**Kick-off: long-range FPV quadcopter**

Our dealers' customers inspect fence lines, roofs and remote sites. They want a quadcopter flown by live video that goes far, lifts a useful load and can be repaired at the dealer's counter. We plan 2,000 a year.

**Flight**
- Payload 3 kg, up to 125 mm tall, bolted under the body or held by a 20 mm strap.
- 30 minutes in the air without payload; control and picture out to 10 km.
- Ready to fly at 3.75 kg without payload.
- Battery 33.6 V when full, to suit the chargers our dealers stock, and changed without tools.
- No propeller within 25 degrees of straight ahead in the pilot's view, on either side. Camera set by hand from level to 30 degrees up.

**Transport**
- With propellers and battery on and the payload off, it goes on a van shelf 750 x 900 mm, with 170 mm of height.

**Loads**
- 65 N of lift at any one rotor.
- 3 g on payload and battery.
- 60 N sideways at a foot that catches on landing.
- 100 N from a hand on the nose.
- Dry weather, flown from grass and gravel.

**Service**
- Dealers replace a propeller, leg or arm with hand tools and a soldering iron.

**Cost and shop**
- Works cost of 700 euros, without goggles or hand controller. Any mould must pay for itself within two years.
- We are a small metalworking and plastics shop. We can't make composite laminates, we have no balancing machine, and assembly is by hand.

---

**What has to be lifted**

Adding up the pieces gives about 4.2 kg empty, so I size for that and for 7.2 kg loaded, not for the hoped-for 3.75 kg.

**1. Propellers: 13 inch**

Four 330 mm discs need an ideal 290 W to hover at 4.2 kg. If only 55% of the battery's power reaches the air, a cautious figure, that is 18 A at 28.8 V.
- 10-inch discs need 1.3 times the power. They would fly under 28 minutes on 80% of the battery chosen below, and miss the target.
- 15-inch discs with an 11 mm gap make the aircraft at least 773 mm each way, too big for the shelf.

**2. A wide X, so the pilot sees past the blades**

The motors sit 280 mm from the centre on arms 52.5 degrees off the long axis: 341 mm apart lengthwise and 444 mm across. From the camera's pivot the front discs begin 31 degrees off the nose. A square X of the same reach brings them to 18 degrees and fails. The price is a gap of only 11 mm between front and rear discs. At 671 x 774 mm the aircraft fits the shelf, so the arms need no hinges.

**3. Flat arms, located by pins**

Tubes would need clamps at both ends. A flat bar carries its own motor pad, and one drawing serves all four arms. Each is 7075 aluminium, 16 x 8 mm. At the neck, 65 N x 187 mm / 171 mm3 gives 71 MPa.

Four M3 bolts clamp each root between a 3 mm deck and a 2.5 mm belly plate. Bolts alone, with 0.2 mm of play all round in the arm's holes, would let facing motors close up by about 5 of the 11 mm. Two 4 mm dowels, 38 mm apart, hold that under 1 mm.

Carbon plate would save about 0.3 kg, but we can't make it, and buying it in would strain a tight cost target. Aluminium it is.

**4. Battery above, payload below**

A battery under the belly would take the payload's room. It goes on top, under two straps. Twenty-four 21700 cells, 8 in series and 3 in parallel, give 33.6 V full and 13.5 Ah. At 18 A, 80% of that lasts 36 minutes. Pouch cells of the same mass, at about 160 Wh/kg, would give 26.

The power plug stands ahead of the battery, which pushes the pack's middle 30 mm aft. The centre of mass lies an estimated 14 mm aft, so the rear rotors carry about 8% more than the average.

**5. Direct-drive motors**

Loaded hover asks for roughly 0.4 N m per rotor at an estimated 5,900 rpm. A 42 x 14 mm stator wound for 450 rpm/V gives 0.0212 N m/A: 0.70 N m lasting at 33 A and 1.27 N m at 60 A. No reducer is needed.

Two 696 bearings carry the shaft. Thrust passes through an M3 screw, a washer and an O-ring into the lower bearing: 13 MPa in the screw, and under a sixth of the bearing's static rating. The O-ring takes up play, but lets the rotor lift slightly under thrust.

The battery is limited to 90 A, or 30 A a cell. That lifts an estimated 1.7 to 1.9 times the loaded weight.

**6. Legs that lock by shape, not by grip**

Fixed legs make the aircraft 265 mm tall. Folded inboard under the arms, they leave 146 mm.

A foot load of 60 N, 125 mm below the pivot, is 7.5 N m. A plain friction clamp would need about 1,800 N in the bolt (friction 0.3, two faces, radius 6.9 mm), far beyond finger force on a 15 mm knob. So each leg is a fork whose eyes carry V ribs, seated 1.2 mm deep in grooves of a round tongue. Four turns of the knob free 2.8 mm, and the two eyes need about 2.7 at the knob's rim. The rails then spring apart and the leg folds.

**7. Boards, heat and wires**

One speed-controller board drives all four motors. Its estimated 24 W goes through two heat sinks into the deck and on into the arms, which lie in the rotors' wash. The flight controller stands above it on soft grommets. The stack's screws end 3 mm under the battery plate, which sets the 28 mm posts.

Three motor wires lie on each arm, pass through the leg's collar and are taped down by hand. Signal sockets with different supplies have different numbers of ways, so a 5 V radio isn't easily plugged onto 10 V.

**8. The nose**

One moulded shell holds camera, power inlet, satellite receiver and antennas. Squeezed rubber washers hold the camera's tilt; the window's ends stop it at 0 and 35 degrees. The control dipole sits across the nose, ahead of the deck.

**Making**
- Deck, belly and battery plates: 6061, laser-cut flat, drilled in jigs.
- Arms: routed and drilled from one side, so the motor holes are true to the dowels.
- Legs, collar halves, nose and propellers: glass-filled nylon, moulded. One leg tool makes 8,000 a year and one collar tool 16,000, since both halves are alike.
- Motor bases, bells and shafts: turned. Rotors are balanced by hand with putty.
- Cell links: laser-cut copper.
- Bought: cells, stator stacks, magnets, bearings, radios, camera, plugs, straps, fasteners.

**Assembly**
1. Build the motors and screw them to the arms.
2. Fit stack screws and heat sinks to the deck; dowel the arms on from below; bolt on the belly plate.
3. Clamp on the collars and spring the legs over their tongues.
4. Fit the speed controller, solder and tape the wires, then add flight controller and radios.
5. Fit the filled nose, posts and battery plate.
6. Strap on the battery, fit the propellers, and plug in last.

**Check against the brief**
- Payload 3 kg: to be tested in flight. Room below is 147.5 mm: met. Bolts and 20 mm strap: met.
- 30 minutes: about 36 by estimate, to be tested.
- 10 km: to be tested, the picture above all.
- 3.75 kg: missed, at about 4.2 kg. The aluminium frame is much of the reason. Bought-in carbon would still leave about 3.9 kg, so we must ask the buyer whether 4.2 kg will do.
- 33.6 V and tool-free battery change: met.
- View: met, 31 degrees. Camera tilt: met, 0 to 35.
- Shelf: met, 671 x 774 x 146 mm.
- 65 N lift: this is a load to bear, not a thrust to reach. The hover figures give about 56 N at the motor's peak, so the limit of 60 A per motor stays; that no rotor pulls more than 65 N at that limit is to be tested. The arm holds: 71 MPa, where 7075-T6 yields at about 500. The propeller's root is the weak spot: in a root 4.2 mm thick, bending alone would reach about 130 MPa, more than damp nylon bears, and only the pull of the spinning blades would relieve it. So the roots are half as thick again, 6.3 mm, which brings the bending down to about 130 / 1.5² = 58 MPa, where damp nylon breaks at about 110, and costs about 3 g a propeller. Its fatigue life has to be worked out, and the propeller tested before anything else.
- 3 g: about 27 MPa in the belly plate under a strapped payload and 57 in the battery plate, of the 275 or so at which 6061-T6 yields; straps and joints to be tested.
- 60 N at a foot: pushed inboard, the rails see 19 MPa of damp nylon's 110. The ribs (about 36) and the collar's ledges (about 60) are estimates to be tested, as is a push across the arm.
- 100 N on the nose: 108 MPa in the deck at the front posts' holes, under half its yield; the moulding is to be tested.
- Dry weather: met with open motors. Gravel: open, since dust can enter them; the bearings must become shielded ones (696-2Z), and the motors be run in dust.
- Repair: met, as spare legs are sold with their nuts bonded in, but a new arm means undoing all sixteen root bolts.
- 700 euros and mould payback: not costed; both sums are due before any mould is ordered. Flat metal plates, four equal arms and shared moulds serve them.
- Main fuse: missed. The model below has none, since a blown one would drop the aircraft, but a short could set the battery on fire. Before release, a fuse must go into the battery's plus lead, inside the pack, rated so far above the 90 A limit that only a short opens it; its rating and the room for it have to be worked out.
- Still open: the 11 mm disc gap and the aft battery. Whether the blades stay clear as the arms bend has to be worked out; if not, arms at 51 degrees give 22 mm and still 28 degrees of view. With the payload under the middle, the aft battery raises the rear motors' torque in loaded hover to about 0.42 N m, within their lasting 0.70; its handling is to be tested.

design.py (build123d, millimetres) builds the pieces and their assembly, and ends with product, the parts list, where each made piece names the folder of its shop programs. Its other words: bodies: what moves as one, the first standing still; joins: how the copies of a body hold; joints: a tree, each at 0 in the pose drawn; after: joints that move first; holds_by: the pair that keeps a setting, or hand, or load; lifted: off the floor for this move; stops: copies that meet at the end of a range; followers: pushed along until they touch; cables: drawn only; order: each copy with the way it comes from, and how far; show: about six seconds of the product at work; limbs: a latch, tab or flap that bends as part of its piece; carries: the load of its use; yearly: how many are made in a year; spec: the ratings, loads, sizes and flows of such a product; drives: what moves each axis; tools: tool points with their payload; balances: it walks, flies, swims or balances. Part 1 of 3:

FILE: design.py
"""13-inch long-range FPV quadcopter. The nose points to -x."""
import math

from build123d import *


REACH = 280  # centre to motor
SPREAD = 52.5  # arm to the long axis
ARM_Z, ARM_T, ARM_W = 150, 8, 16
ROOT_START, ROOT_TIP_W, ROOT_FULL, ROOT_W, ROOT_END, NECK_START = 38, 12, 50, 28, 79, 92
ROOT_BOLTS, ROOT_BOLT_Y = (55, 74), 9.5
DOWELS, DOWEL_D, DOWEL_L, DOWEL_PRESS_D, DOWEL_SLIP_D = (44, 82), 4, 12, 3.98, 4.1  # clock each arm to 0.15 degrees
PAYLOAD_AT, PAYLOAD_THREAD, M4_CORE = 63, 6, 3.3  # an M4 hole under each root takes the payload's carrier
PAD_START, PAD_EAR, PAD_EAR_Y, PAD_WAIST, PAD_TIP = 252, 13, 19, 15.5, 48
PAD_WINDOW = (22, 8, 37)  # base, half width and apex, from the motor's axis
PAD_BORE = 12  # clears the shaft's screw
PAD_POCKET, PAD_FLOOR, PAD_RIM, PAD_POCKET_R = (-22, 19.5), 4, 2, 4.5  # from below
PLATE_T, DECK_T = 2.5, 3  # the deck alone carries the nose
LOBE_END, LOBE_W, WAIST_Y = 87, 29, 44
DECK_FRONT, DECK_REAR, DECK_Y = -118, 120, 29
DECK_WINDOWS = [(0, 60, 18), (51, 22, 22)]  # x, length and width
BELLY_X, BELLY_VENT, BELLY_VENT_Y, BELLY_SLOT, BELLY_SLOT_X = 34, (24, 12), 28, (4, 22), 25  # the slots take a 20 mm payload strap
TOP_FRONT, TOP_REAR, TOP_Y = -70, 132, 43
TOP_WINDOW, TOP_WINDOWS_X = (32, 48), (-32, 5, 42, 89)
STANDOFF_D, STANDOFF_H, STANDOFF_THREAD = 6, 28, 7
STANDOFFS = [(x, side * y) for x, y in ((-54, 30), (66, 21), (112, 21)) for side in (-1, 1)]
M2_CLEAR, M3_CLEAR, M4_CLEAR, M3_SINK, TAP_ROOM = 2.4, 3.4, 4.5, 6.7, 2
ARM_TOP = ARM_Z + ARM_T
BELLY_Z = ARM_Z - PLATE_T
DECK_TOP = ARM_TOP + DECK_T
TOP_Z = DECK_TOP + STANDOFF_H
PHASE_D, PHASE_PITCH = 3, 3.1  # 16 AWG silicone wire
TAPE_FROM, TAPE_TO, TAPE_T, TAPE_CUFF = 100, 204, 0.3, 19

# ---- Legs: each folds inboard about the bolt of its knuckle
LEG_AT, LEG_T, LEG_W, LEG_FOOT_W, RAIL_T, LEG_SLOT_Z = 235, 16, 25, 14, 4.4, 36
COLLAR_W, COLLAR_TOP, COLLAR_GAP = 24, 170, 0.6
COLLAR_BOLTS, COLLAR_SEAT, COLLAR_NUT_AF = (165, 144.5), 5, 5.8  # the bolts' heights; head and nut bear this far from the seam
KNUCKLE_Z, KNUCKLE_D, KNUCKLE_PLAY, PIVOT_HOLE = 130, 20, 0.3, 4.3
LOCK_AT, LOCK_CREST, LOCK_BITE, LOCK_FLANK = 4.5, 1.5, 1.2, 30  # a V rib over and under the bolt in each eye seats in a groove of the tongue
TONGUE_WALL = 3  # over its cores
KNOB_SLACK, M4_PITCH = 4 * 360, 0.7  # four turns back let the ribs out of their grooves
KNOB_D, KNOB_H, KNOB_NECK_D, KNOB_NECK_H, KNOB_FLUTES = 15, 9, 12, 3, 8
EYE_SPOT, EYE_NUT_DEPTH, EYE_NUT_AF = 0.2, 2, 7.2  # a flat seat and a nut's pocket in each eye
DRAFT, PIN_DRAFT = 0.8, 0.6
ARM_PLAY = 0.2  # over the arm, for the plate's thickness
FORK_W = LEG_W - 2 * RAIL_T
TONGUE_W = FORK_W - 2 * KNUCKLE_PLAY
LOCK_Z = [KNUCKLE_Z + side * LOCK_AT for side in (-1, 1)]
RAIL_ROOT_Z = LEG_SLOT_Z + 3
RAIL_SPREAD = math.degrees(math.atan2(LOCK_BITE, LOCK_Z[0] - RAIL_ROOT_Z))  # until the ribs ride on the tongue's face
LEG_TOP = KNUCKLE_Z + KNUCKLE_D / 2
LEG_FOLD = 90 + math.degrees(math.asin((ARM_Z - TAPE_T - LEG_T / 2 - KNUCKLE_Z) / KNUCKLE_Z))  # until the foot lies against the arm

# ---- Motor 4214, 12 slots and 14 poles; heights from the pad
MOTOR_PCD = 30  # four M4
BASE_D, BASE_T, BASE_TOP, BASE_CHAMFER, LEAD_IN = 46, 6, 25, 1.5, 0.3
SCALLOP_AT, SCALLOP_R = 21.5, 10
HUB_D, HUB_SHOULDER_D, HUB_BORE, GLUE_PLAY = 18, 20, 13, 0.05
BEARING_BORE, BEARING_D, BEARING_W, INNER_RING_D = 6, 15, 5, 8.9  # 696
BEARING_SEAT_D, JOURNAL_D = BEARING_D - 0.01, BEARING_BORE - 0.015  # the outer rings are pressed in; the shaft slides in the inner ones
BEARINGS_Z = (1, BASE_TOP - BEARING_W)
SLOTS, POLES = 12, 14
STATOR_D, STATOR_H, STATOR_Z, YOKE_D, TOOTH_W, SHOE_T, SLOT_MOUTH = 42, 14, 10, 23, 3.6, 1.2, 2.2
COIL_ENDS = ((12, 6, 17), (19, 9.6, 20))  # radius, width and height
AIR_GAP, MAGNET_T, MAGNET_H, MAGNET_ARC = 0.3, 1.2, 15, 21
BELL_D, RING_Z, RING_TOP = 49, 7.5, 28.5
RING_BORE = STATOR_D + 2 * (AIR_GAP + MAGNET_T)
SPIGOT_Z, SPIGOT_BORE, BELL_ROOF = 24.5, 43, 29.5
COMB_H, COMB_NOTCH = 2, 8.4  # teeth under the spigot space the magnets
KNURLS, KNURL_DEPTH, KNURL_FROM, KNURL_BITE = 36, 0.6, 8, 0.2  # radial teeth on the seat bite into the propeller's hub
BELL_RIM, BELL_CONE, BELL_TOP, BELL_BOSS_D, BELL_CHAMFER, RING_CHAMFER = 32, 35, 36, 22, 1, 0.2
SPOKES, SPOKE_W, WINDOW_IN, WINDOW_OUT, WINDOW_R = 6, 3.5, 12, 21, 2.2
SHAFT_END, SHAFT_TOP, SHAFT_COLLAR_D, SHAFT_SEAT_D, SHAFT_PRESS = 0.25, 59.5, 9.6, 7, 0.025
ABUTMENT_D, ABUTMENT_H = 7.9, 0.8  # touches only the 696's inner ring
SHAFT_PLAY, SHAFT_THREAD_Z, RELIEF_W, RELIEF_D, SHAFT_TAP, CENTRE_HOLE = 0.05, 47.5, 2, 4.6, 7, 1.8
WASHER_D, WASHER_T, WASHER_BORE = 9, 1, 3.2

# ---- Propeller 13 x 8 x 3
PROP_HUB_D, PROP_HUB_H, PROP_BORE = 22, 13, 6
BLADES, BLADE_Z, CONING, BLADE_EDGE, PROP_DRAFT = 3, 5.5, 5, 0.8, 1
BLADE_ROWS = [  # radius, leading edge, trailing edge, rise from the one to the other, thickness
    (7, 4.5, -4.5, 3, 6.3), (13, 6, -6.5, 5, 6.3), (20, 8.5, -10, 8, 6.1), (30, 11, -13, 10.5, 5.4),
    (45, 12, -14.5, 11.5, 4.4), (60, 13, -14, 11, 3.6), (80, 13.5, -12.5, 9.5, 3.2), (100, 13.5, -10.5, 7.5, 2.8),
    (120, 12.5, -8.5, 5.5, 2.3), (140, 10, -6.5, 3.5, 1.8), (153, 7.5, -5, 2.3, 1.5), (161, 5.5, -4, 1.6, 1.2),
    (165, 3, -2.5, 0.9, 1.1)]
AEROFOIL = [(0, 0, 0), (0.1, 0.55, 0.17), (0.3, 0.8, 0.2), (0.5, 0.72, 0.13), (0.75, 0.42, 0.05), (1, 0, 0)]  # along the chord, above, below
HUB_POCKETS, HUB_POCKET_AT, HUB_POCKET_D, HUB_POCKET_H = 9, 7, 3.4, 10
PROP_NUT_H, PROP_NUT_THREAD = 9.1, 6  # DIN 6926 M6

# ---- Pack 8S3P, cells lying across
CELL_D, CELL_L, CELL_PITCH, COLUMNS, ROWS = 21.6, 70.2, 22.5, 8, 3  # 21700
CAP_D, CELL_RING_BORE, CELL_RING_T = 10, 11.5, 0.3
HOLDER_T, HOLDER_BORE, HOLDER_R, STUD_D = 6, 21.7, 8, 4  # the studs place the links
LINK_T, LINK_INSET, LINK_R, TAB_W, TAB_LAND = 0.5, 2.25, 2, 14, 5
PAPER_T, TAP_HOLE, TAP_LANES = 0.3, 4, {0: 2.4, 4: 1.2, 6: 0, 5: -1.2, 1: -2.4}  # each tapped column, and its wire's height over the pack's middle
LINER_T, LINER_SLOT, END_T, CHAMBER = 1.5, 7, 2, 8
BULKHEAD_T, TIE_W, TIE_T = 1.5, 2.5, 1
LEAD_D, LEAD_BEND = 5, 15  # 10 AWG silicone wire
BOOT_D, BOOT_ARC, BOOT_SLOT = 7.5, 55, 12.5
BALANCE_WINDOW, BALANCE_EXIT_Y = (8, 8), -15
SLEEVE_T, SEAM_W, PACK_FRONT, GRIP_T = 0.4, 9, -65, 2
BROW_L, BROW_DROP = 15, 9  # the sleeve shrinks down over the leads' chamber
PACK_Z = TOP_Z + PLATE_T + GRIP_T
CORE_W, CORE_H = CELL_L + 2 * (LINK_T + PAPER_T), ROWS * CELL_PITCH
CORE_L = END_T + CHAMBER + COLUMNS * CELL_PITCH
PACK_L, PACK_W, PACK_H = CORE_L + 2 * SLEEVE_T, CORE_W + 2 * (LINER_T + SLEEVE_T), CORE_H + 2 * SLEEVE_T
CELLS_X, CELLS_Z = PACK_FRONT + SLEEVE_T + END_T + CHAMBER, PACK_Z + SLEEVE_T
STRAPS_X, STRAP_W, STRAP_T, HEM_W, STITCH = (0, 43), 35, 1.5, 3, (0.8, 0.4)
BUCKLE_WIRE, BUCKLE_H, BUCKLE_Z = 2, 9, 12
GRIP_L, GRIP_W, GRIP_X, GRIP_Y = 165, 12, 35, 31  # a strip under each cell holder

# ---- Nose mount, a moulded shell; sizes from the deck's front edge and upper face
NOSE_W, NOSE_TIP, NOSE_REAR, NOSE_CHIN, NOSE_LIP = 45, -47, 26, -10, -6
NOSE_WALL, NOSE_DRAFT, NOSE_PLAY, NOSE_LEAD_IN = 2, 1, 0.2, 0.6
RIDGE_X, RIDGE_Z, HOOD_R, SHOULDER_R, SHOULDER_BLEND = -16, 12, 2.5, 8, 5
DOME_X, DOME_Z, DOME_R = -2.5, 13.5, 15.5
CAMERA_W, CAMERA_L, CAMERA_BACK_X, LENS_D, LENS_X = 14, 9, 5, 10, -14  # nano camera; along x from its pivot
CAMERA_X, CAMERA_Z, CAMERA_TILT, CAMERA_MOST = -3, RIDGE_Z + LENS_D / 2, 25, 35
LENS_WINDOW_W, LENS_WINDOW_END = 11, -7.5  # the lens lies on the window's sill when level, and meets its end at full tilt
FRICTION_D, FRICTION_BORE, FRICTION_GAP = 8, 2.2, 0.85  # a 1 mm rubber washer, squeezed between camera and cheek
WELL_W, CHEEK_L, CHEEK_T, SCREW_PORT_D = CAMERA_W + 2 * FRICTION_GAP, 10, 2, 4.6  # the cheeks hang inside the dome
DIPOLE_X, DIPOLE_Z, DIPOLE_HUB_D, DIPOLE_HUB_L, DIPOLE_SPAN, DIPOLE_SWEEP, DIPOLE_DROOP = -5.5, -6.5, 6, 78, 200, 13, 8
SOCKET_FRONT, SOCKET_RISE, SOCKET_R, SOCKET_BLEND = -10.5, 8.5, 4, 12
SOCKET_BORE, SOCKET_MOUTH, DIPOLE_BLOCK = 5.7, 5.3, (7.5, 19, 7)  # the bore grips the soft hub
GNSS_L, GNSS_W, GNSS_BOARD_W, GNSS_T = 27, 17, 22, 5
SLOPE = math.degrees(math.atan2(RIDGE_Z - NOSE_LIP, RIDGE_X - NOSE_TIP))
SLOPE_FACE = Location(((NOSE_TIP + RIDGE_X) / 2, 0, (NOSE_LIP + RIDGE_Z) / 2), (0, -SLOPE, 0))
SMA_AT, SMA_TOWER_D, SMA_TOP, SMA_THREAD = (10, 22.5), 13.5, RIDGE_Z, 6.35  # SMA, 1/4-36
SMA_FLOOR = SMA_TOP - NOSE_WALL
COAX_HEADING, COAX_NOTCH = 22, (3, 4)
SMA_L, SMA_MATED = 8.5, 4  # the antenna seats on the jack's end, clear of its nut
XT90_SIZE, XT90_PITCH, XT90_H, XT90_GRIP = (10.4, 22), 11, 17, 10  # XT90
XT90_AT, XT90_FOOT_H, XT90_FOOT_L = (31.5, 12), 6, 3  # the inlet stands on the deck; the foot that its leads leave by lies under its sleeve's wall
XT90_TOP = XT90_FOOT_H + XT90_H
SHEATH_H, SHEATH_T = 6, 0.6
SLEEVE_TOP, SLEEVE_LOW, SLEEVE_STEP_Y = 26.5, 18, 8  # the sleeve guards the mated plug; its outer side is cut down for finger and thumb
TUNNEL_Y, TUNNEL_W, TUNNEL_H = -6, 7.5, 5
EAR_X, EAR_Y, EAR_R, EAR_T = 12, 33, 4.5, 3
NOSE_SCREWS, INSERT_D, INSERT_L = [(18.5, side * 13.5) for side in (-1, 1)], 4, 4
BALANCE_SIZE, BALANCE_X, BALANCE_Y = (10.5, 44, 7), 18.5, -14
PATCH_SIZE, PATCH_AT = (8, 22, 2), (19, -3)

# ---- Boards and radios
STACK_PITCH, BOARD_T, ESC_HOLE, FC_HOLE, STACK_NUT_H = 30.5, 2, 3.2, 4, 2.4
GROMMET_D, GROMMET_H, GROMMET_NECK_Z = 6.5, 7.4, 3.6  # as its locknut squeezes it
SINK_L, SINK_H, SINK_WALL, SINK_PITCH, SINK_WAYS = 76, 6, 1.5, 5.5, 3  # a rail under each row of transistors; the stack screws pass its inner air way
ESC_X, ESC_Y, ESC_CORNER, ESC_FRONT, ESC_FRONT_Y, ESC_REAR, ESC_REAR_Y = 39, 35, 2, -54, 23, 46, 9
ESC_SIDE_CORNER = 6  # leaves room for a socket on the root nuts
ESC_CELL_X, ESC_PHASE_PITCH, ESC_PHASE_Y, ESC_INPUT_X, FET_Y, FET_ROW_W = 19.5, 12.6, 32.3, -49.5, 26, 7
FC_X, FC_Y, FC_CORNER = 24, 22, 3
FC_SOCKETS = {"camera": (3, -1, -9), "receiver": (4, -1, 0), "GNSS": (4, -1, 9), "ESC": (8, 1, 0), "video": (5, 1, 10.5)}  # ways, edge, y; sockets with unlike supplies have unlike ways
SOCKET_WAYS = sorted({ways for ways, _, _ in FC_SOCKETS.values()})
SOCKET_DEPTH, SOCKET_H = 5, 3  # JST SH
CAPACITOR_D, CAPACITOR_L, CAPACITOR_AT, CAPACITOR_PITCH = 13, 25, (-55, -16), 5
VTX_X, VTX_SIZE, VTX_PITCH = 89, (32, 28, 10), 20
RECEIVER_AT, RECEIVER_SIZE = (-86, -18), (11, 17, 4)
ESC_Z = DECK_TOP + SINK_H + STACK_NUT_H
FC_Z = ESC_Z + BOARD_T + STACK_NUT_H + GROMMET_NECK_Z
PLUS_Y, MINUS_Y = (XT90_AT[1] + side * XT90_PITCH / 2 for side in (-1, 1))  # each main lead runs in one upright plane
LEADS = [(PLUS_Y, CELL_PITCH, 1, 2), (MINUS_Y, 2 * CELL_PITCH, -1, 0)]  # y, height of its tie, up or down the bulkhead, and its run past the tie

# Rotors: heading of the arm, of one blade, and the hand (1 is anticlockwise from above)
ROTORS = {"front left": (180 + SPREAD, 13, -1), "rear left": (-SPREAD, 31, 1),
          "rear right": (SPREAD, 92, -1), "front right": (180 - SPREAD, 96, 1)}

ON_FLOOR = (Align.CENTER, Align.CENTER, Align.MIN)
HANGING = (Align.CENTER, Align.CENTER, Align.MAX)
ALONG_X, ALONG_Y = (0, 90, 0), (90, 0, 0)


def turned(x, y, angle):
    a = math.radians(angle)
    return x * math.cos(a) - y * math.sin(a), x * math.sin(a) + y * math.cos(a)


def square(pitch):
    return [(i * pitch / 2, j * pitch / 2) for i in (-1, 1) for j in (-1, 1)]


def both_sides(half):
    """An outline that is symmetric about x, from its corners on the +y side."""
    return half + [(x, -y, r) for x, y, r in reversed(half) if y]


def outline(corners):
    """A face through corners (x, y, radius)."""
    points, runs = [Vector(x, y) for x, y, _ in corners], []
    for k, (p, (_, _, r)) in enumerate(zip(points, corners)):
        back, on = (points[k - 1] - p).normalized(), (points[(k + 1) % len(points)] - p).normalized()
        half = math.radians(back.get_angle(on)) / 2
        cut = r / math.tan(half)
        runs.append((p + back * cut, p + (back + on).normalized() * (r / math.sin(half) - r), p + on * cut) if r else (p, p, p))
    edges = []
    for (a, m, b), following in zip(runs, runs[1:] + runs[:1]):
        edges += [Edge.make_three_point_arc(a, m, b)] if a != b else []
        edges.append(Edge.make_line(b, following[0]))
    face = Face(Wire(edges))
    return face if face.normal_at().Z > 0 else outline(corners[::-1])


def revolved(profile):
    """A solid of revolution about z, from its half section (radius, z)."""
    with BuildPart() as body:
        with BuildSketch(Plane.XZ):
            Polygon(*profile, align=None)
        revolve(axis=Axis.Z)
    return body.part


def on_arms(points):
    return [turned(x, y, heading) for heading, _, _ in ROTORS.values() for x, y in points]


ROOT_HOLES = [(x, side * ROOT_BOLT_Y) for x in ROOT_BOLTS for side in (-1, 1)]
DOWEL_HOLES = [(x, 0) for x in DOWELS]
HUB_HOLES = on_arms(ROOT_HOLES)
MOTOR_HOLES = [turned(MOTOR_PCD / 2, 0, 45 + 90 * k) for k in range(4)]
STACK_HOLES = square(STACK_PITCH)
VTX_HOLES = [(VTX_X + x, y) for x, y in square(VTX_PITCH)]
NOSE_HOLES = [(DECK_FRONT + x, y) for x, y in NOSE_SCREWS]
EAR_HOLES = [(DECK_FRONT + EAR_X, side * EAR_Y) for side in (-1, 1)]
FLIP = Rot(180, 0, 0)


# ---------------------------------------------------------------- frame
def arm_outline():
    return outline(both_sides([
        (ROOT_START, ROOT_TIP_W / 2, 3), (ROOT_FULL, ROOT_W / 2, 6), (ROOT_END, ROOT_W / 2, 8), (NECK_START, ARM_W / 2, 4), (PAD_START, ARM_W / 2, 7),
        (REACH - PAD_EAR, PAD_EAR_Y, 9), (REACH, PAD_WAIST, 10), (REACH + PAD_EAR, PAD_EAR_Y, 9), (REACH + PAD_TIP, 0, 4)]))


def pad_pocket():
    start, end = (REACH + x for x in PAD_POCKET)
    with BuildSketch() as pocket:
        add(arm_outline())
        offset(amount=-PAD_RIM)
        with Locations(((start + end) / 2, 0)):
            Rectangle(end - start, 2 * PAD_EAR_Y, mode=Mode.INTERSECT)
        ends = pocket.vertices().group_by(Axis.X)
        fillet(ends[0] + ends[-1], PAD_POCKET_R)
    return pocket.sketch


def make_arm():
    base, half, apex = PAD_WINDOW
    pocket = pad_pocket()
    with BuildPart() as arm:
        with BuildSketch():
            add(arm_outline())
            add(outline(both_sides([(REACH + base, half, 2.5), (REACH + apex, 0, 2.5)])), mode=Mode.SUBTRACT)
        extrude(amount=ARM_T)
        extrude(pocket, ARM_T - PAD_FLOOR, dir=(0, 0, 1), mode=Mode.SUBTRACT)
        with Locations(*ROOT_HOLES):
            Hole(M3_CLEAR / 2)
        with Locations(*[Pos(at) * FLIP for at in DOWEL_HOLES]):
            CounterSinkHole(DOWEL_PRESS_D / 2, DOWEL_D / 2 + LEAD_IN, counter_sink_angle=90)
        with Locations(Pos(PAYLOAD_AT, 0) * FLIP):
            Hole(2, PAYLOAD_THREAD)  # M4
            Hole(M4_CORE / 2)
        with Locations((REACH, 0)):
            Hole(PAD_BORE / 2)
            with Locations(*MOTOR_HOLES):
                Hole(M4_CLEAR / 2)
    return arm.part


def lobes(end_y, end_x=None):
    """The +y edge of a hub plate from front to rear: two lobes along the arms, which run out at end_y or end_x."""
    sin, cos = math.sin(math.radians(SPREAD)), math.cos(math.radians(SPREAD))
    inner = turned((WAIST_Y - LOBE_W / 2 * cos) / sin, LOBE_W / 2, SPREAD)
    outer = turned((end_x - LOBE_W / 2 * sin) / cos if end_x else (end_y + LOBE_W / 2 * cos) / sin, -LOBE_W / 2, SPREAD)
    rear = [(*inner, 20), (*turned(LOBE_END, LOBE_W / 2, SPREAD), 8), (*turned(LOBE_END, -LOBE_W / 2, SPREAD), 8), (*outer, 12)]
    return [(-x, y, r) for x, y, r in reversed(rear)] + rear


def make_belly_plate():
    """Flat below for the payload, which is screwed through it into the arms, or strapped to it."""
    with BuildPart() as plate:
        with BuildSketch():
            add(outline(both_sides(lobes(None, BELLY_X))))
            with GridLocations(0, 2 * BELLY_VENT_Y, 1, 2):
                RectangleRounded(*BELLY_VENT, 4, mode=Mode.SUBTRACT)
            with GridLocations(2 * BELLY_SLOT_X, 0, 2, 1):
                RectangleRounded(*BELLY_SLOT, 1.5, mode=Mode.SUBTRACT)
        extrude(amount=PLATE_T)
        with Locations(*[Pos(at) * FLIP for at in HUB_HOLES]):
            CounterSinkHole(M3_CLEAR / 2, M3_SINK / 2, counter_sink_angle=90)
        with Locations(*on_arms([(PAYLOAD_AT, 0)])):
            Hole(M4_CLEAR / 2)
        with Locations(*STACK_HOLES):  # let a key reach the stack screws
            Hole(M3_CLEAR / 2)
    return plate.part


def make_deck():
    hub, (standoff_x, standoff_y) = lobes(DECK_Y), STANDOFFS[1]
    ear_y = standoff_y + 8
    ear = turned((ear_y + LOBE_W / 2 * math.cos(math.radians(SPREAD))) / math.sin(math.radians(SPREAD)), LOBE_W / 2, 180 - SPREAD)
    screw_x, screw_y = EAR_HOLES[1]
    nose = [(DECK_FRONT, DECK_Y - 2, 4), (screw_x - 3, screw_y + EAR_R + 1, 6), (screw_x + 6, screw_y + EAR_R + 1, 10), (standoff_x - 26, DECK_Y, 30)]
    with BuildPart() as deck:
        with BuildSketch():
            add(outline(both_sides([*nose, (*ear, 8), *hub[1:], (DECK_REAR, DECK_Y, 5)])))
            for x, length, width in DECK_WINDOWS:
                with Locations((x, 0)):
                    RectangleRounded(length, width, 4, mode=Mode.SUBTRACT)
        extrude(amount=DECK_T)
        with Locations(*HUB_HOLES, *STANDOFFS, *STACK_HOLES, *VTX_HOLES, *NOSE_HOLES, *EAR_HOLES):
            Hole(M3_CLEAR / 2)
        with Locations(*[Pos(at) * FLIP for at in on_arms(DOWEL_HOLES)]):
            CounterSinkHole(DOWEL_SLIP_D / 2, DOWEL_SLIP_D / 2 + LEAD_IN, counter_sink_angle=90)
    return deck.part


def make_battery_plate():
    last = STRAPS_X[-1] + STRAP_W / 2 + 1
    with BuildPart() as plate:
        with BuildSketch():
            add(outline(both_sides([
                (TOP_FRONT, 20, 6), (STANDOFFS[0][0] - 4, PACK_W / 2, 8), (last, PACK_W / 2, 3),
                (last + 6, TOP_Y, 3), (TOP_REAR, TOP_Y, 5)])))
            with Locations(*[(x, 0) for x in TOP_WINDOWS_X]):
                RectangleRounded(*TOP_WINDOW, 6, mode=Mode.SUBTRACT)
        extrude(amount=PLATE_T)
        with Locations(*[(x, y, PLATE_T) for x, y in STANDOFFS]):  # flush under the pack
            CounterSinkHole(M3_CLEAR / 2, M3_SINK / 2, counter_sink_angle=90)
    return plate.part


def make_standoff():
    with BuildPart() as post:
        Cylinder(STANDOFF_D / 2, STANDOFF_H, align=ON_FLOOR)
        chamfer(post.edges().filter_by(GeomType.CIRCLE), LEAD_IN)
        with Locations(Pos(0, 0, STANDOFF_H), Rot(180, 0, 0)):
            Hole(1.5, STANDOFF_THREAD)  # M3
            Hole(1.25, STANDOFF_THREAD + TAP_ROOM)
    return post.part


def make_arm_tape():
    """Glossy PVC tape round the arm and its three wires, finished with a cuff of extra turns."""
    crown, wires = ARM_T + PHASE_D + 0.3, PHASE_PITCH + PHASE_D / 2
    inside = [(-ARM_W / 2, 0, 0), (ARM_W / 2, 0, 0), (ARM_W / 2, ARM_T, 0), (wires, crown, 2), (-wires, crown, 2), (-ARM_W / 2, ARM_T, 0)]
    with BuildPart() as tape:
        for thick, length in ((TAPE_T, TAPE_TO - TAPE_FROM), (3 * TAPE_T, TAPE_CUFF)):
            with BuildSketch(Plane.YZ.offset(TAPE_TO - TAPE_FROM)):
                add(outline(inside))
                offset(amount=thick)
                add(outline(inside), mode=Mode.SUBTRACT)
            extrude(amount=-length)
    return tape.part


# ---------------------------------------------------------------- legs
def mirrored(half):
    return half + [(-y, z, r) for y, z, r in reversed(half)]


def foot_core():
    """The room in the leg's foot"""
    with BuildPart() as core:
        with BuildSketch():
            RectangleRounded(LEG_T - 6, LEG_FOOT_W - 4.6, 1.5)
        extrude(amount=LEG_SLOT_Z - 2.5, taper=DRAFT)
    return core.part


def mould_pin(d, length):
    """A drafted hole along z, at its size where it starts."""
    return revolved([(0, 0), (d / 2, 0), (d / 2 + length * math.tan(math.radians(PIN_DRAFT)), length), (0, length)])


def eye_core(side):
    """The bolt's hole in one eye, with a pocket for the nut and a seat for the knob."""
    face = Plane((0, side * LEG_W / 2, KNUCKLE_Z), x_dir=(1, 0, 0), z_dir=(0, side, 0))
    with BuildPart() as core:
        with Locations(face.offset(-RAIL_T - 1)):
            add(mould_pin(M4_CLEAR, RAIL_T))
        with BuildSketch(face.offset(-EYE_NUT_DEPTH)):
            RegularPolygon(EYE_NUT_AF / 2, 6, major_radius=False)
        extrude(amount=EYE_NUT_DEPTH, taper=-PIN_DRAFT)
        with Locations(face.offset(-EYE_SPOT)):
            add(mould_pin(KNOB_NECK_D + 1, EYE_SPOT + 1))
    return core.part


def lock_half_width(over_crest):
    return LOCK_CREST / 2 + over_crest * math.tan(math.radians(LOCK_FLANK))


def make_leg(cored=True):
    """A fork: two rails rise from the foot, with an open slot between them, and end in eyes that the knob draws onto the collar's tongue.
    Two ribs inside each eye lock the leg upright; with the knob slackened they spring the rails apart and ride out of their grooves.
    The outboard corner of each eye is a heel, which stops the leg where the ribs drop in."""
    neck = KNUCKLE_Z - KNUCKLE_D / 2
    slot_end = LEG_FOOT_W / 2 + (LEG_W - LEG_FOOT_W) / 2 * LEG_SLOT_Z / neck - RAIL_T
    eye, crest, root = FORK_W / 2, TONGUE_W / 2 - LOCK_BITE, lock_half_width(LOCK_BITE + KNUCKLE_PLAY)
    ribs = [(y, z + rise, 0) for z in reversed(LOCK_Z) for y, rise in ((eye, root), (crest, LOCK_CREST / 2), (crest, -LOCK_CREST / 2), (eye, -root))]
    with BuildPart() as leg:
        with BuildSketch(Plane.YZ):
            add(outline(mirrored([(LEG_FOOT_W / 2, 0, 1), (LEG_W / 2, neck, 0), (LEG_W / 2, LEG_TOP + 1, 0), (eye, LEG_TOP + 1, 0),
                                  *ribs, (eye, neck, 0), (slot_end, LEG_SLOT_Z, 3)])))
        extrude(amount=KNUCKLE_D / 2 + 1, both=True, taper=DRAFT)
        with BuildSketch(Plane.XZ):
            with Locations((0, KNUCKLE_Z)):
                Rectangle(LEG_T, KNUCKLE_Z + 1, align=(Align.CENTER, Align.MAX))
                Circle(KNUCKLE_D / 2)
                Rectangle(KNUCKLE_D / 2, KNUCKLE_D / 2, rotation=-DRAFT, align=(Align.MIN, Align.MIN))
        extrude(amount=LEG_W, both=True, mode=Mode.INTERSECT)
        if cored:
            add([foot_core(), eye_core(-1), eye_core(1)], mode=Mode.SUBTRACT)
    return leg.part


def lock_groove():
    """Narrows toward both ends as the drafted rib does, so that the flanks bear along their whole length."""
    end, mouth = KNUCKLE_D / 2 + 2, lock_half_width(LOCK_BITE)
    narrow = mouth - end * math.tan(math.radians(DRAFT)) / math.cos(math.radians(LOCK_FLANK))
    return outline(both_sides([(-end, narrow, 0), (0, mouth, 0), (end, narrow, 0)]))


def make_collar_half(cored=True):
    """Two of these arch over the arm and pinch it; below it they close to the round tongue that the leg turns on. Heights are from the floor."""
    outside, ledge, lean = COLLAR_W / 2, ARM_W / 2 - 1.2, ARM_W / 2 * math.tan(math.radians(2 * DRAFT))
    window, across, groove = ARM_TOP + PHASE_D + 0.6, (0, 1, 0), lock_groove()
    with BuildPart() as collar:
        with BuildSketch(Plane.XZ):  # its shoulder dips at the ends, where the leg's heel bears on it
            add(outline([(0, LEG_TOP, 0), *mirrored([(LEG_T / 2, LEG_TOP - lean, 0), (LEG_T / 2, COLLAR_TOP + 1, 0)])]))
            with Locations((0, KNUCKLE_Z)):
                Circle(KNUCKLE_D / 2 + KNUCKLE_PLAY, mode=Mode.SUBTRACT)
        extrude(amount=outside + 1, dir=across, taper=DRAFT)
        with BuildSketch(Plane.YZ):  # the arch
            add(outline([(-1, KNUCKLE_Z, 0), (outside, KNUCKLE_Z, 0), (outside, COLLAR_TOP, outside + 0.5), (-1, COLLAR_TOP, 0)]))
        extrude(amount=LEG_T, both=True, mode=Mode.INTERSECT)
        with BuildSketch(Plane.XZ) as tongue:
            with Locations((0, KNUCKLE_Z)):
                Circle(KNUCKLE_D / 2)
                Rectangle(LEG_T, KNUCKLE_D / 2 + 1, align=(Align.CENTER, Align.MIN))
            fillet(tongue.vertices().filter_by_position(Axis.Y, KNUCKLE_Z + 1, LEG_TOP), 2)
        extrude(amount=TONGUE_W / 2, dir=across, taper=DRAFT)
        with BuildSketch(Plane.XZ.offset(-TONGUE_W / 2)):  # deeper than the ribs reach, so that they seat on their flanks
            with Locations(*[(0, z) for z in LOCK_Z]):
                add(groove)
        extrude(amount=LOCK_BITE + KNUCKLE_PLAY, taper=LOCK_FLANK, mode=Mode.SUBTRACT)
        with BuildSketch(Plane.XZ.offset(-COLLAR_SEAT)):
            with Locations(*[(0, z) for z in COLLAR_BOLTS]):
                RegularPolygon(COLLAR_NUT_AF / 2, 6, major_radius=False)  # takes a head or a nut
        extrude(amount=outside, dir=across, taper=-PIN_DRAFT, mode=Mode.SUBTRACT)
        if cored:
            with BuildSketch(Plane.YZ):
                add(outline([(0, ARM_Z - lean, 0), (ARM_W / 2, ARM_Z, 0), (ARM_W / 2, ARM_TOP + ARM_PLAY, 0), (ledge, ARM_TOP + ARM_PLAY + lean / 4, 0),
                             (PHASE_PITCH + 0.7, window, 3), (0, window + lean, 0)]))
                with Locations((0, LEG_TOP - 1)):  # the seam stays open above the tongue, so that the bolts pinch the arm
                    Rectangle(COLLAR_GAP, COLLAR_TOP - KNUCKLE_Z, align=(Align.CENTER, Align.MIN))
            extrude(amount=KNUCKLE_D, both=True, mode=Mode.SUBTRACT)
            with BuildSketch(Plane.XZ):  # cored round the pivot and beside the bolts
                with Locations((0, KNUCKLE_Z)), PolarLocations(6, 6, 30):
                    Circle(1.8)
                for z, length in ((COLLAR_BOLTS[0] + 0.3, 4), (COLLAR_BOLTS[1] - 1.5, 9)):
                    with Locations((0, z)), GridLocations(10, 0, 2, 1):
                        SlotOverall(length, 2.2, rotation=90)
            extrude(amount=TONGUE_W / 2 - TONGUE_WALL, dir=across, taper=DRAFT, mode=Mode.SUBTRACT)
            with BuildSketch(Plane.XZ):
                with Locations(*[(0, z) for z in COLLAR_BOLTS]):
                    Circle(M3_CLEAR / 2 + 0.05)
                with Locations((0, KNUCKLE_Z)):
                    Circle(PIVOT_HOLE / 2 + 0.05)
            extrude(amount=outside, dir=across, taper=PIN_DRAFT, mode=Mode.SUBTRACT)
    return collar.part


def make_leg_knob():
    """Pressed over the head of the pivot bolt. Finger tight, it keeps the ribs of both eyes in their grooves."""
    with BuildPart() as knob:
        add(revolved([(0, 0), (KNOB_NECK_D / 2, 0), (KNOB_NECK_D / 2, KNOB_NECK_H), (KNOB_D / 2, KNOB_NECK_H),
                      (KNOB_D / 2, KNOB_H - 0.8), (KNOB_D / 2 - 0.8, KNOB_H), (0, KNOB_H)]))
        with PolarLocations(KNOB_D / 2 + 0.6, KNOB_FLUTES):
            Cylinder(1.8, KNOB_H, align=ON_FLOOR, mode=Mode.SUBTRACT)
        with Locations((0, 0, KNOB_H)):
            CounterBoreHole(PIVOT_HOLE / 2, 3.48, KNOB_H - KNOB_NECK_H)  # ISO 4762 M4
    return knob.part


# ---------------------------------------------------------------- motor
def make_motor_base():
    seat, bore, hub, lead = BEARING_SEAT_D / 2, HUB_BORE / 2, (HUB_D - GLUE_PLAY) / 2, LEAD_IN
    lower, upper = BEARINGS_Z[0] + BEARING_W, BEARINGS_Z[1]
    with BuildPart() as base:
        add(revolved([
            (seat + lead, 0), (BASE_D / 2 - BASE_CHAMFER, 0), (BASE_D / 2, BASE_CHAMFER), (BASE_D / 2, BASE_T - lead), (BASE_D / 2 - lead, BASE_T),
            (HUB_SHOULDER_D / 2, BASE_T), (HUB_SHOULDER_D / 2, STATOR_Z), (hub, STATOR_Z), (hub, BASE_TOP - lead), (hub - lead, BASE_TOP),
            (seat + lead, BASE_TOP), (seat, BASE_TOP - lead), (seat, upper), (bore, upper), (bore, lower), (seat, lower), (seat, lead)]))
        with PolarLocations(SCALLOP_AT, 4):
            Cylinder(SCALLOP_R, BASE_T, align=ON_FLOOR, mode=Mode.SUBTRACT)
        with Locations(*MOTOR_HOLES):
            Hole(2)  # M4
    return base.part


def bell_window():
    """One opening between two spokes."""
    with BuildSketch() as window:
        Circle(WINDOW_OUT)
        Circle(WINDOW_IN, mode=Mode.SUBTRACT)
        apex = SPOKE_W / 2 / math.sin(math.pi / SPOKES)
        with Locations((apex, 0)):
            Polygon((0, 0), turned(BELL_D, 0, -180 / SPOKES), turned(BELL_D, 0, 180 / SPOKES), align=None, mode=Mode.INTERSECT)
        fillet(window.vertices(), WINDOW_R)
    return window.sketch


def knurl_groove():
    """A 90 degree groove along x, from the propeller's seat down."""
    with BuildPart() as groove:
        with BuildSketch(Plane.YZ.offset(KNURL_FROM)):
            Polygon((-KNURL_DEPTH, 0), (0, -KNURL_DEPTH), (KNURL_DEPTH, 0), align=None)
        extrude(amount=WINDOW_IN - KNURL_FROM)
        with Locations((KNURL_FROM, 0)):
            Cone(0, KNURL_DEPTH, KNURL_DEPTH, align=HANGING)
    return groove.part


def make_bell():
    """With ring, magnets and shaft fitted, it is balanced to 0.5 g mm with putty under its roof"""
    spigot, bore, rim, boss, lead = (RING_BORE - GLUE_PLAY) / 2, SHAFT_SEAT_D / 2, BELL_D / 2, BELL_BOSS_D / 2, LEAD_IN
    window, groove, tips, hollow = bell_window(), knurl_groove(), SPIGOT_Z - COMB_H, BELL_TOP - KNURL_BITE
    with BuildPart() as bell:
        add(revolved([
            (SPIGOT_BORE / 2, tips), (spigot - lead, tips), (spigot, tips + lead), (spigot, RING_TOP), (rim, RING_TOP),
            (rim, BELL_RIM - BELL_CHAMFER), (rim - BELL_CHAMFER, BELL_RIM), (boss, BELL_CONE), (boss, BELL_TOP), (KNURL_FROM + 0.5, BELL_TOP),
            (KNURL_FROM, hollow), (bore, hollow), (bore, BELL_ROOF + lead), (bore + lead, BELL_ROOF), (SPIGOT_BORE / 2, BELL_ROOF)]))
        with BuildSketch(Plane.XY.offset(SPIGOT_Z)):
            with PolarLocations(0, SPOKES):
                add(window)
        extrude(amount=BELL_TOP - SPIGOT_Z, mode=Mode.SUBTRACT)
        with Locations((0, 0, SPIGOT_Z)), PolarLocations(spigot, POLES):
            Box(6, COMB_NOTCH, COMB_H, align=HANGING, mode=Mode.SUBTRACT)
        with Locations((0, 0, BELL_TOP)), PolarLocations(0, KNURLS):
            add(groove, mode=Mode.SUBTRACT)
    return bell.part


def make_flux_ring():
    with BuildPart() as ring:
        with BuildSketch(Plane.XY.offset(RING_Z)):
            Circle(BELL_D / 2)
            Circle(RING_BORE / 2, mode=Mode.SUBTRACT)
        extrude(amount=RING_TOP - RING_Z)
        chamfer(ring.edges().filter_by(GeomType.CIRCLE), RING_CHAMFER)
    return ring.part


def shaft_profile(stock=0):
    """Half section of the shaft's outside, with stock left on the two ground seats."""
    journal, collar, seat = JOURNAL_D / 2 + stock, SHAFT_COLLAR_D / 2, (SHAFT_SEAT_D + SHAFT_PRESS) / 2 + stock
    stem, seat_top = (PROP_BORE - SHAFT_PLAY) / 2, BELL_TOP - 0.5
    return [(journal - 0.3, SHAFT_END), (journal, SHAFT_END + 0.3), (journal, BASE_TOP), (ABUTMENT_D / 2, BASE_TOP),
            (ABUTMENT_D / 2, BASE_TOP + ABUTMENT_H), (collar, BASE_TOP + ABUTMENT_H), (collar, BELL_ROOF),
            (seat, BELL_ROOF), (seat, seat_top - 0.3), (seat - 0.3, seat_top), (stem, seat_top), (stem, SHAFT_THREAD_Z - RELIEF_W),
            (RELIEF_D / 2, SHAFT_THREAD_Z - RELIEF_W), (RELIEF_D / 2, SHAFT_THREAD_Z), (3, SHAFT_THREAD_Z), (3, SHAFT_TOP - 0.7), (2.3, SHAFT_TOP)]  # M6


def make_shaft():
    with BuildPart() as shaft:
        add(revolved([(0, SHAFT_END), *shaft_profile(), (CENTRE_HOLE * math.tan(math.radians(30)), SHAFT_TOP), (0, SHAFT_TOP - CENTRE_HOLE)]))
        with Locations(Location((0, 0, SHAFT_END), (180, 0, 0))):
            Hole(1.5, SHAFT_TAP)  # M3
            Hole(1.25, SHAFT_TAP + TAP_ROOM)
    return shaft.part


def make_shaft_washer():
    with BuildPart() as washer:
        Cylinder(WASHER_D / 2, WASHER_T, align=ON_FLOOR)
        Hole(WASHER_BORE / 2)
    return washer.part


def make_stator_stack():
    with BuildPart() as stack:
        with BuildSketch():
            Circle(STATOR_D / 2)
            Circle(STATOR_D / 2 - SHOE_T, mode=Mode.SUBTRACT)
            with PolarLocations(STATOR_D / 2, SLOTS, 180 / SLOTS):
                Rectangle(4 * SHOE_T, SLOT_MOUTH, mode=Mode.SUBTRACT)
            with PolarLocations((STATOR_D - SHOE_T) / 4, SLOTS):
                Rectangle((STATOR_D - SHOE_T) / 2, TOOTH_W)
            Circle(YOKE_D / 2)
            Circle(HUB_D / 2, mode=Mode.SUBTRACT)
        extrude(amount=STATOR_H)
        chamfer(stack.edges().filter_by(GeomType.CIRCLE).group_by(SortBy.RADIUS)[0], 0.3)
    return stack.part


def make_coil():
    with BuildPart() as coil:
        for radius, width, height in COIL_ENDS:
            with BuildSketch(Plane.YZ.offset(radius)):
                RectangleRounded(width, height, 0.4 * width)
        loft()
        Box(STATOR_D, TOOTH_W, STATOR_H, mode=Mode.SUBTRACT)
    return coil.part


def make_magnet():
    with BuildPart() as magnet:
        with BuildSketch(Plane.XZ):
            with Locations(((RING_BORE - MAGNET_T) / 2, -MAGNET_H / 2)):
                Rectangle(MAGNET_T, MAGNET_H)
        revolve(axis=Axis.Z, revolution_arc=MAGNET_ARC)
    return magnet.part


def make_bearing_ring(bore, outside):
    with BuildPart() as ring:
        Cylinder(outside / 2, BEARING_W, align=ON_FLOOR)
        Hole(bore / 2)
        chamfer(ring.edges().filter_by(GeomType.CIRCLE).filter_by(lambda edge: round(2 * edge.radius, 2) in (BEARING_BORE, BEARING_D)), 0.3)
    return ring.part


def make_preload_ring():
    with BuildPart() as ring:
        Torus(BEARING_BORE / 2 + 0.5, 0.5)
    return ring.part


# ---------------------------------------------------------------- propeller
def chord_line(row, hand):
    """Leading and trailing edge of a blade section, as (y, z)."""
    radius, lead, trail, rise, _ = row
    middle = BLADE_Z + CONING * (radius / BLADE_ROWS[-1][0]) ** 2
    return Vector(hand * lead, middle + rise / 2), Vector(hand * trail, middle - rise / 2)

def blade(hand):
    with BuildPart() as vane:
        for row in BLADE_ROWS:
            (lead, trail), swell = chord_line(row, hand), row[4] - BLADE_EDGE
            upper = [lead + (trail - lead) * t + Vector(0, BLADE_EDGE / 2 + swell * above) for t, above, _ in AEROFOIL]
            lower = [lead + (trail - lead) * t - Vector(0, BLADE_EDGE / 2 + swell * below) for t, _, below in AEROFOIL]
            with BuildSketch(Plane.YZ.offset(row[0])):
                with BuildLine():
                    add(Edge.make_spline(upper, parameters=[t for t, _, _ in AEROFOIL]))
                    Line(upper[-1], lower[-1])
                    add(Edge.make_spline(lower[::-1], parameters=[1 - t for t, _, _ in AEROFOIL[::-1]]))
                    Line(lower[0], upper[0])
                make_face()
        loft()
    return vane.part


def make_propeller(hand, cored=True):
    rim, lean, vane = PROP_HUB_D / 2, math.tan(math.radians(PROP_DRAFT)), blade(hand)
    with BuildPart() as propeller:
        add(revolved([(0, 0), (rim - lean * BLADE_Z, 0), (rim, BLADE_Z), (rim - lean * (PROP_HUB_H - BLADE_Z), PROP_HUB_H), (0, PROP_HUB_H)]))
        with PolarLocations(0, BLADES):
            add(vane)
        if cored:
            Hole(PROP_BORE / 2)
            with PolarLocations(HUB_POCKET_AT, HUB_POCKETS):
                Cone(HUB_POCKET_D / 2, HUB_POCKET_D / 2 - lean * HUB_POCKET_H, HUB_POCKET_H, align=ON_FLOOR, mode=Mode.SUBTRACT)
    return propeller.part


def make_propeller_nut():
    with BuildPart() as nut:
        add(revolved([(0, 0), (7.1, 0), (7.1, 1), (4.9, 2), (4.9, PROP_NUT_H - 0.6), (4.3, PROP_NUT_H), (0, PROP_NUT_H)]))
        with BuildSketch():
            RegularPolygon(5, 6, major_radius=False)
        extrude(amount=PROP_NUT_THREAD)
        Hole(3)
    return nut.part


# ---------------------------------------------------------------- pack
def make_cell():
    with BuildPart() as cell:
        Cylinder(CELL_D / 2, CELL_L)
        chamfer(cell.edges().filter_by(GeomType.CIRCLE), 0.5)
        with BuildSketch(Plane.XY.offset(CELL_L / 2)):  # the can's shoulder lies below the plus cap
            Circle(CELL_D / 2)
            Circle(CAP_D / 2, mode=Mode.SUBTRACT)
        extrude(amount=-CELL_RING_T, mode=Mode.SUBTRACT)
    return cell.part


def make_cell_ring():
    """Keeps the link on the plus cap off the can, which is minus."""
    with BuildPart() as ring:
        Cylinder(CELL_D / 2 - 0.6, CELL_RING_T, align=HANGING)
        Hole(CELL_RING_BORE / 2)
    return ring.part


def between_cells(columns):
    """The points where four cells meet."""
    return [(column * CELL_PITCH, row * CELL_PITCH) for column in range(1, columns) for row in range(1, ROWS)]


def make_cell_holder():
    """Keeps the cans 0.9 apart. The origin is in the middle of its outer face."""
    with BuildPart() as holder:
        with BuildSketch():
            RectangleRounded(COLUMNS * CELL_PITCH, CORE_H, HOLDER_R)
            with GridLocations(CELL_PITCH, CELL_PITCH, COLUMNS, ROWS):
                Circle(HOLDER_BORE / 2, mode=Mode.SUBTRACT)
        extrude(amount=-HOLDER_T)
        with GridLocations(CELL_PITCH, CELL_PITCH, COLUMNS - 1, ROWS - 1):
            Cylinder(STUD_D / 2, LINK_T, align=ON_FLOOR)
            with Locations((0, 0, -1)):
                Cylinder(STUD_D, HOLDER_T, align=HANGING, mode=Mode.SUBTRACT)
    return holder.part


def link(corners):
    """A flat cell link. Corners are in cells from the pack's lower front edge, anticlockwise."""
    inset = []
    for before, (column, row), after in zip(corners[-1:] + corners[:-1], corners, corners[1:] + corners[:1]):
        run, climb = after[0] - before[0], after[1] - before[1]
        inset.append((column * CELL_PITCH - math.copysign(LINK_INSET, climb), row * CELL_PITCH + math.copysign(LINK_INSET, run), LINK_R))
    with BuildPart() as strip:
        with BuildSketch():
            add(outline(inset))
        extrude(amount=LINK_T)
    return strip.part


def make_series_link():
    return link([(0, 1), (1, 1), (1, 2), (2, 2), (2, 1), (3, 1), (3, 2), (4, 2), (4, 3), (0, 3)])


def make_return_link():
    with BuildPart() as strip:
        add(link([(0, 0), (2, 0), (2, ROWS), (0, ROWS)]))
        with Locations(*between_cells(2)):
            Hole(LINK_INSET)
    return strip.part


TERMINALS = [[(0, 0), (2, 0), (2, 2), (1, 2), (1, 1), (0, 1)], [(0, 1), (1, 1), (1, 2), (2, 2), (2, 3), (0, 3)]]  # plus, minus


def tab(pole):
    """The height of a terminal's tab, and how far it reaches across the bulkhead."""
    y, tie, way, _ = LEADS[pole]
    return tie - way * (LINK_INSET + TAB_W / 2), CELL_L / 2 + LINK_T - y + TAB_LAND


def terminal(pole):
    """A link whose tab is folded onto the bulkhead; the lead is soldered across the tab's whole width."""
    (height, reach), back, root = tab(pole), -BULKHEAD_T, LINK_INSET + LINK_R
    with BuildPart() as strip:
        add(link(TERMINALS[pole]))
        with BuildSketch(Plane.XZ.offset(-height)):
            add(outline([(root, 0, 0), (root, LINK_T, 0), (back, LINK_T, LINK_T), (back, reach, 0), (back - LINK_T, reach, 0), (back - LINK_T, 0, 2 * LINK_T)]))
        extrude(amount=TAB_W / 2, both=True)
    return strip.part


def make_plus_terminal():
    return terminal(0)


def make_minus_terminal():
    return terminal(1)


def make_bulkhead():
    """Covers the front cells and carries the terminals' tabs; each lead is tied to it in a valley between cells."""
    with BuildPart() as wall:
        with BuildSketch():
            RectangleRounded(CELL_L - 2 * LINK_T, tab(1)[0] + TAB_W / 2, 1.5, align=(Align.CENTER, Align.MIN))
            with Locations(*[(y + side * (LEAD_D + TIE_T) / 2, tie) for y, tie, _, _ in LEADS for side in (-1, 1)]):
                Rectangle(TIE_T + 0.6, TIE_W + 0.7, mode=Mode.SUBTRACT)
        extrude(amount=BULKHEAD_T)
    return wall.part


def make_lead_tie():
    """Round the lead and the bulkhead's web; the origin is on the lead's axis."""
    front, back = -LEAD_D / 2, LEAD_D / 2 + LINK_T + BULKHEAD_T
    inside = outline(both_sides([(front, LEAD_D / 2, LEAD_D / 2 - 0.1), (back, LEAD_D / 2, 0)]))
    with BuildPart() as tie:
        with BuildSketch():
            add(inside)
            offset(amount=TIE_T)
            add(inside, mode=Mode.SUBTRACT)
        extrude(amount=TIE_W / 2, both=True)
        with Locations((0, LEAD_D / 2 + TIE_T / 2)):
            Box(4, 3.5, 4.5, align=(Align.CENTER, Align.MIN, Align.CENTER))  # head
    return tie.part


def make_boot():
    """Heat-shrink on a lead where it bends out of the pack, about z from x."""
    with BuildPart() as boot:
        with BuildSketch(Plane.XZ):
            with Locations((LEAD_BEND, 0)):
                Circle(BOOT_D / 2)
                Circle(LEAD_D / 2, mode=Mode.SUBTRACT)
        revolve(axis=Axis.Z, revolution_arc=BOOT_ARC)
    return boot.part


def brow(x, z):
    """What the pack's upper front corner, at x and z, loses."""
    return outline([(x - BROW_L, z - 2 * BROW_DROP, 0), (x + 2 * BROW_L, z + BROW_DROP, 0), (x - BROW_L, z + BROW_DROP, 0)])


def tap_place(column):
    """Where a balance wire is soldered to its link, between two cells; from the liners' front edge and the pack's middle."""
    return END_T + CHAMBER + (column + 0.5) * CELL_PITCH, (-1) ** column * CELL_PITCH / 2


def side_cover(start):
    with BuildSketch() as cover:
        with Locations(((start + CORE_L) / 2, 0)):
            RectangleRounded(CORE_L - start, CORE_H - 2 * LINER_T, 2)
        add(brow(0, CORE_H / 2), mode=Mode.SUBTRACT)
    return cover.sketch


def make_link_insulator():
    """Fibre paper over all links of one side; the balance wires lie on it"""
    cover = side_cover(END_T + CHAMBER - BULKHEAD_T - LINK_T)
    with BuildPart() as paper:
        extrude(cover, PAPER_T, dir=(0, 0, 1))
        with Locations(*map(tap_place, TAP_LANES)):
            Hole(TAP_HOLE / 2)
    return paper.part


def make_side_liner():
    """Foam over the insulator; it keeps sleeve and straps off the balance wires, which lie in its slot."""
    cover, last = side_cover(0), tap_place(max(TAP_LANES))[0]
    with BuildPart() as liner:
        with BuildSketch():
            add(cover)
            with Locations(((END_T + 1.5 + last) / 2, 0)):
                RectangleRounded(last - END_T - 1.5, LINER_SLOT, 2, mode=Mode.SUBTRACT)
            with Locations(*[(x - 1, z / 2) for x, z in map(tap_place, TAP_LANES)]):
                SlotOverall(CELL_PITCH / 2 + LINER_SLOT + 1, LINER_SLOT + 1, rotation=90, mode=Mode.SUBTRACT)
        extrude(amount=LINER_T)
    return liner.part


def make_end_liner():
    """Closes the leads' chamber, and hugs each boot."""
    with BuildPart() as liner:
        with BuildSketch():
            with Locations((0, -BROW_DROP / 2)):
                RectangleRounded(CORE_W, CORE_H - BROW_DROP, 2)
            with Locations(*[(y, tie + way * (run + LEAD_BEND + 1.5 - BOOT_SLOT / 2) - CORE_H / 2) for y, tie, way, run in LEADS]):
                SlotOverall(BOOT_SLOT, BOOT_D - 0.2, rotation=90, mode=Mode.SUBTRACT)
            with Locations((BALANCE_EXIT_Y, 0)):
                RectangleRounded(*BALANCE_WINDOW, 2, mode=Mode.SUBTRACT)
        extrude(amount=END_T)
    return liner.part


def pack_body(skin):
    """The lined pack, grown by a skin."""
    with BuildPart() as body:
        with BuildSketch(Plane.YZ):
            RectangleRounded(CORE_W + 2 * (LINER_T + skin), CORE_H + 2 * skin, LINER_T + skin)
        extrude(amount=CORE_L / 2 + skin, both=True)
        with BuildSketch(Plane.XZ):
            add(brow(-CORE_L / 2 - skin / 2, CORE_H / 2 + skin))
        extrude(amount=PACK_W, both=True, mode=Mode.SUBTRACT)
    return body.part


def make_pack_sleeve():
    with BuildPart() as sleeve:
        add(pack_body(SLEEVE_T))
        add(pack_body(0), mode=Mode.SUBTRACT)
        with BuildSketch(Plane.YZ):
            with Locations((0, -BROW_DROP / 2)):
                RectangleRounded(PACK_W - 22, PACK_H - 26, 10)
        extrude(amount=-PACK_L, mode=Mode.SUBTRACT)
        with Locations((PACK_L / 2, 0, PACK_H / 2)):  # the lap seam, as far as the straps don't flatten it
            Box(PACK_FRONT + PACK_L - STRAPS_X[-1] - STRAP_W / 2, SEAM_W, SLEEVE_T, align=(Align.MAX, Align.CENTER, Align.MIN))
    return sleeve.part


def make_battery_pad():
    with BuildPart() as pad:
        with BuildSketch():
            RectangleRounded(GRIP_L, GRIP_W, 3)
        extrude(amount=GRIP_T)
    return pad.part


BUCKLE_BARS = [(-PACK_W / 2 - STRAP_T - BUCKLE_WIRE / 2, BUCKLE_Z + side * BUCKLE_H / 2) for side in (-1, 1)]


def make_strap():
    """Round the pack and its plate, through the buckle, and back over the top; a stitched hem runs along each edge."""
    high, y = PACK_Z + PACK_H - TOP_Z, PACK_W / 2
    flap = outline([(-y - 2 * STRAP_T, BUCKLE_BARS[1][1], 0), (0, BUCKLE_BARS[1][1], 0), (y - 6, high, 0), (y - 6, high + 2 * STRAP_T, 1), (-y - 2 * STRAP_T, high + 2 * STRAP_T, 5)])
    with BuildPart() as strap:
        with BuildSketch(Plane.YZ):
            with Locations((0, high / 2)):
                RectangleRounded(PACK_W + 2 * STRAP_T, high + 2 * STRAP_T, STRAP_T + 1)
            add(flap)
            with Locations(*BUCKLE_BARS):
                Circle(BUCKLE_WIRE / 2 + 1.2)
                Circle(BUCKLE_WIRE / 2, mode=Mode.SUBTRACT)
            add(outline([(-y, 0, 0), (y, 0, 0), (y, high, LINER_T + SLEEVE_T), (-y, high, LINER_T + SLEEVE_T)]), mode=Mode.SUBTRACT)
        extrude(amount=STRAP_W / 2, both=True)
        with BuildSketch(*[Plane.YZ.offset(edge * (STRAP_W / 2 - HEM_W)) for edge in (-1, 1)]):
            side, top, low = -y - 2 * STRAP_T + STITCH[1], high + 2 * STRAP_T - STITCH[1], BUCKLE_BARS[1][1] + HEM_W
            add(outline([(side, low, 0), (side, top, 5 - STITCH[1]), (y, top, 0), (y, top + 1, 0), (side - 1, top + 1, 0), (side - 1, low, 0)]))
        extrude(amount=STITCH[0] / 2, both=True, mode=Mode.SUBTRACT)
    return strap.part


def make_buckle():
    with BuildPart() as buckle:
        with BuildLine() as ring:
            add(outline([(i * (STRAP_W / 2 + 2.5), j * BUCKLE_H / 2, 2) for i, j in ((-1, -1), (1, -1), (1, 1), (-1, 1))]).outer_wire())
        with BuildSketch(Plane.YZ):
            with Locations((BUCKLE_H / 2, 0)):
                Circle(BUCKLE_WIRE / 2)
        sweep(path=ring.wire())
    return buckle.part


# ---------------------------------------------------------------- nose
NOSE_LEAN = math.tan(math.radians(NOSE_DRAFT))
NOSE_STEP = [(-NOSE_PLAY - NOSE_LEAN * -NOSE_CHIN, NOSE_CHIN), (-NOSE_PLAY, 0)]  # where the underside rises onto the deck
SLEEVE_BORE = [size + 2 * NOSE_PLAY for size in XT90_SIZE]


def nose_skin(wall):
    """Hood, shoulders and dome, less a wall; it runs on below the chin."""
    floor, half, roof, slant = NOSE_CHIN - 1, NOSE_W / 2 - wall, RIDGE_Z - wall, math.radians(SLOPE)
    front, rear, radius = NOSE_TIP + wall, NOSE_REAR - wall, DOME_R - wall
    lip, ridge = NOSE_LIP + wall * (math.tan(slant) - 1 / math.cos(slant)), RIDGE_X + wall * math.tan(slant / 2)
    with BuildPart() as skin:
        for x, r in ((NOSE_TIP - 1, HOOD_R), (RIDGE_X + 2, HOOD_R), (RIDGE_X + 2 + SHOULDER_BLEND, SHOULDER_R), (NOSE_REAR + 1, SHOULDER_R)):
            with BuildSketch(Plane.YZ.offset(x)):
                add(outline(mirrored([(half, floor, 0), (half - NOSE_LEAN * (roof - floor), roof, r - wall)])))
        loft(ruled=True)
        with BuildSketch(Plane.XZ):  # the hood's slope and both ends
            add(outline([(front - NOSE_LEAN * (lip - floor + 1), floor - 1, 0), (rear + NOSE_LEAN * (1 - floor), floor - 1, 0),
                         (rear - NOSE_LEAN * (roof + 1), roof + 1, 0), (ridge + 1 / math.tan(slant), roof + 1, 0), (front, lip, 1)]))
        extrude(amount=NOSE_W, both=True, mode=Mode.INTERSECT)
        with BuildSketch(Plane.XZ.shift_origin((DOME_X, 0, DOME_Z))):
            with BuildLine():
                waist, skirt = turned(radius, 0, NOSE_DRAFT), RIDGE_Z - DOME_Z - 2 * NOSE_WALL
                RadiusArc((0, radius), waist, radius)
                Polyline(waist, (waist[0] + NOSE_LEAN * (waist[1] - skirt), skirt), (0, skirt), (0, radius))
            make_face()
        revolve(axis=Axis((DOME_X, 0, 0), (0, 0, 1)))
    return skin.part


def antenna_tower():
    return Pos(SMA_AT) * Cone(SMA_TOWER_D / 2 + NOSE_LEAN * SMA_TOP, SMA_TOWER_D / 2, SMA_TOP, align=ON_FLOOR, mode=Mode.PRIVATE)


def under_nose(reach):
    """All that lies under the chin and the deck's upper face."""
    with BuildPart() as under:
        with BuildSketch(Plane.XZ):
            Polygon((-reach, NOSE_CHIN), (-reach, -reach), (reach, -reach), (reach, 0), *NOSE_STEP[::-1], align=None)
        extrude(amount=reach, both=True)
    return under.part
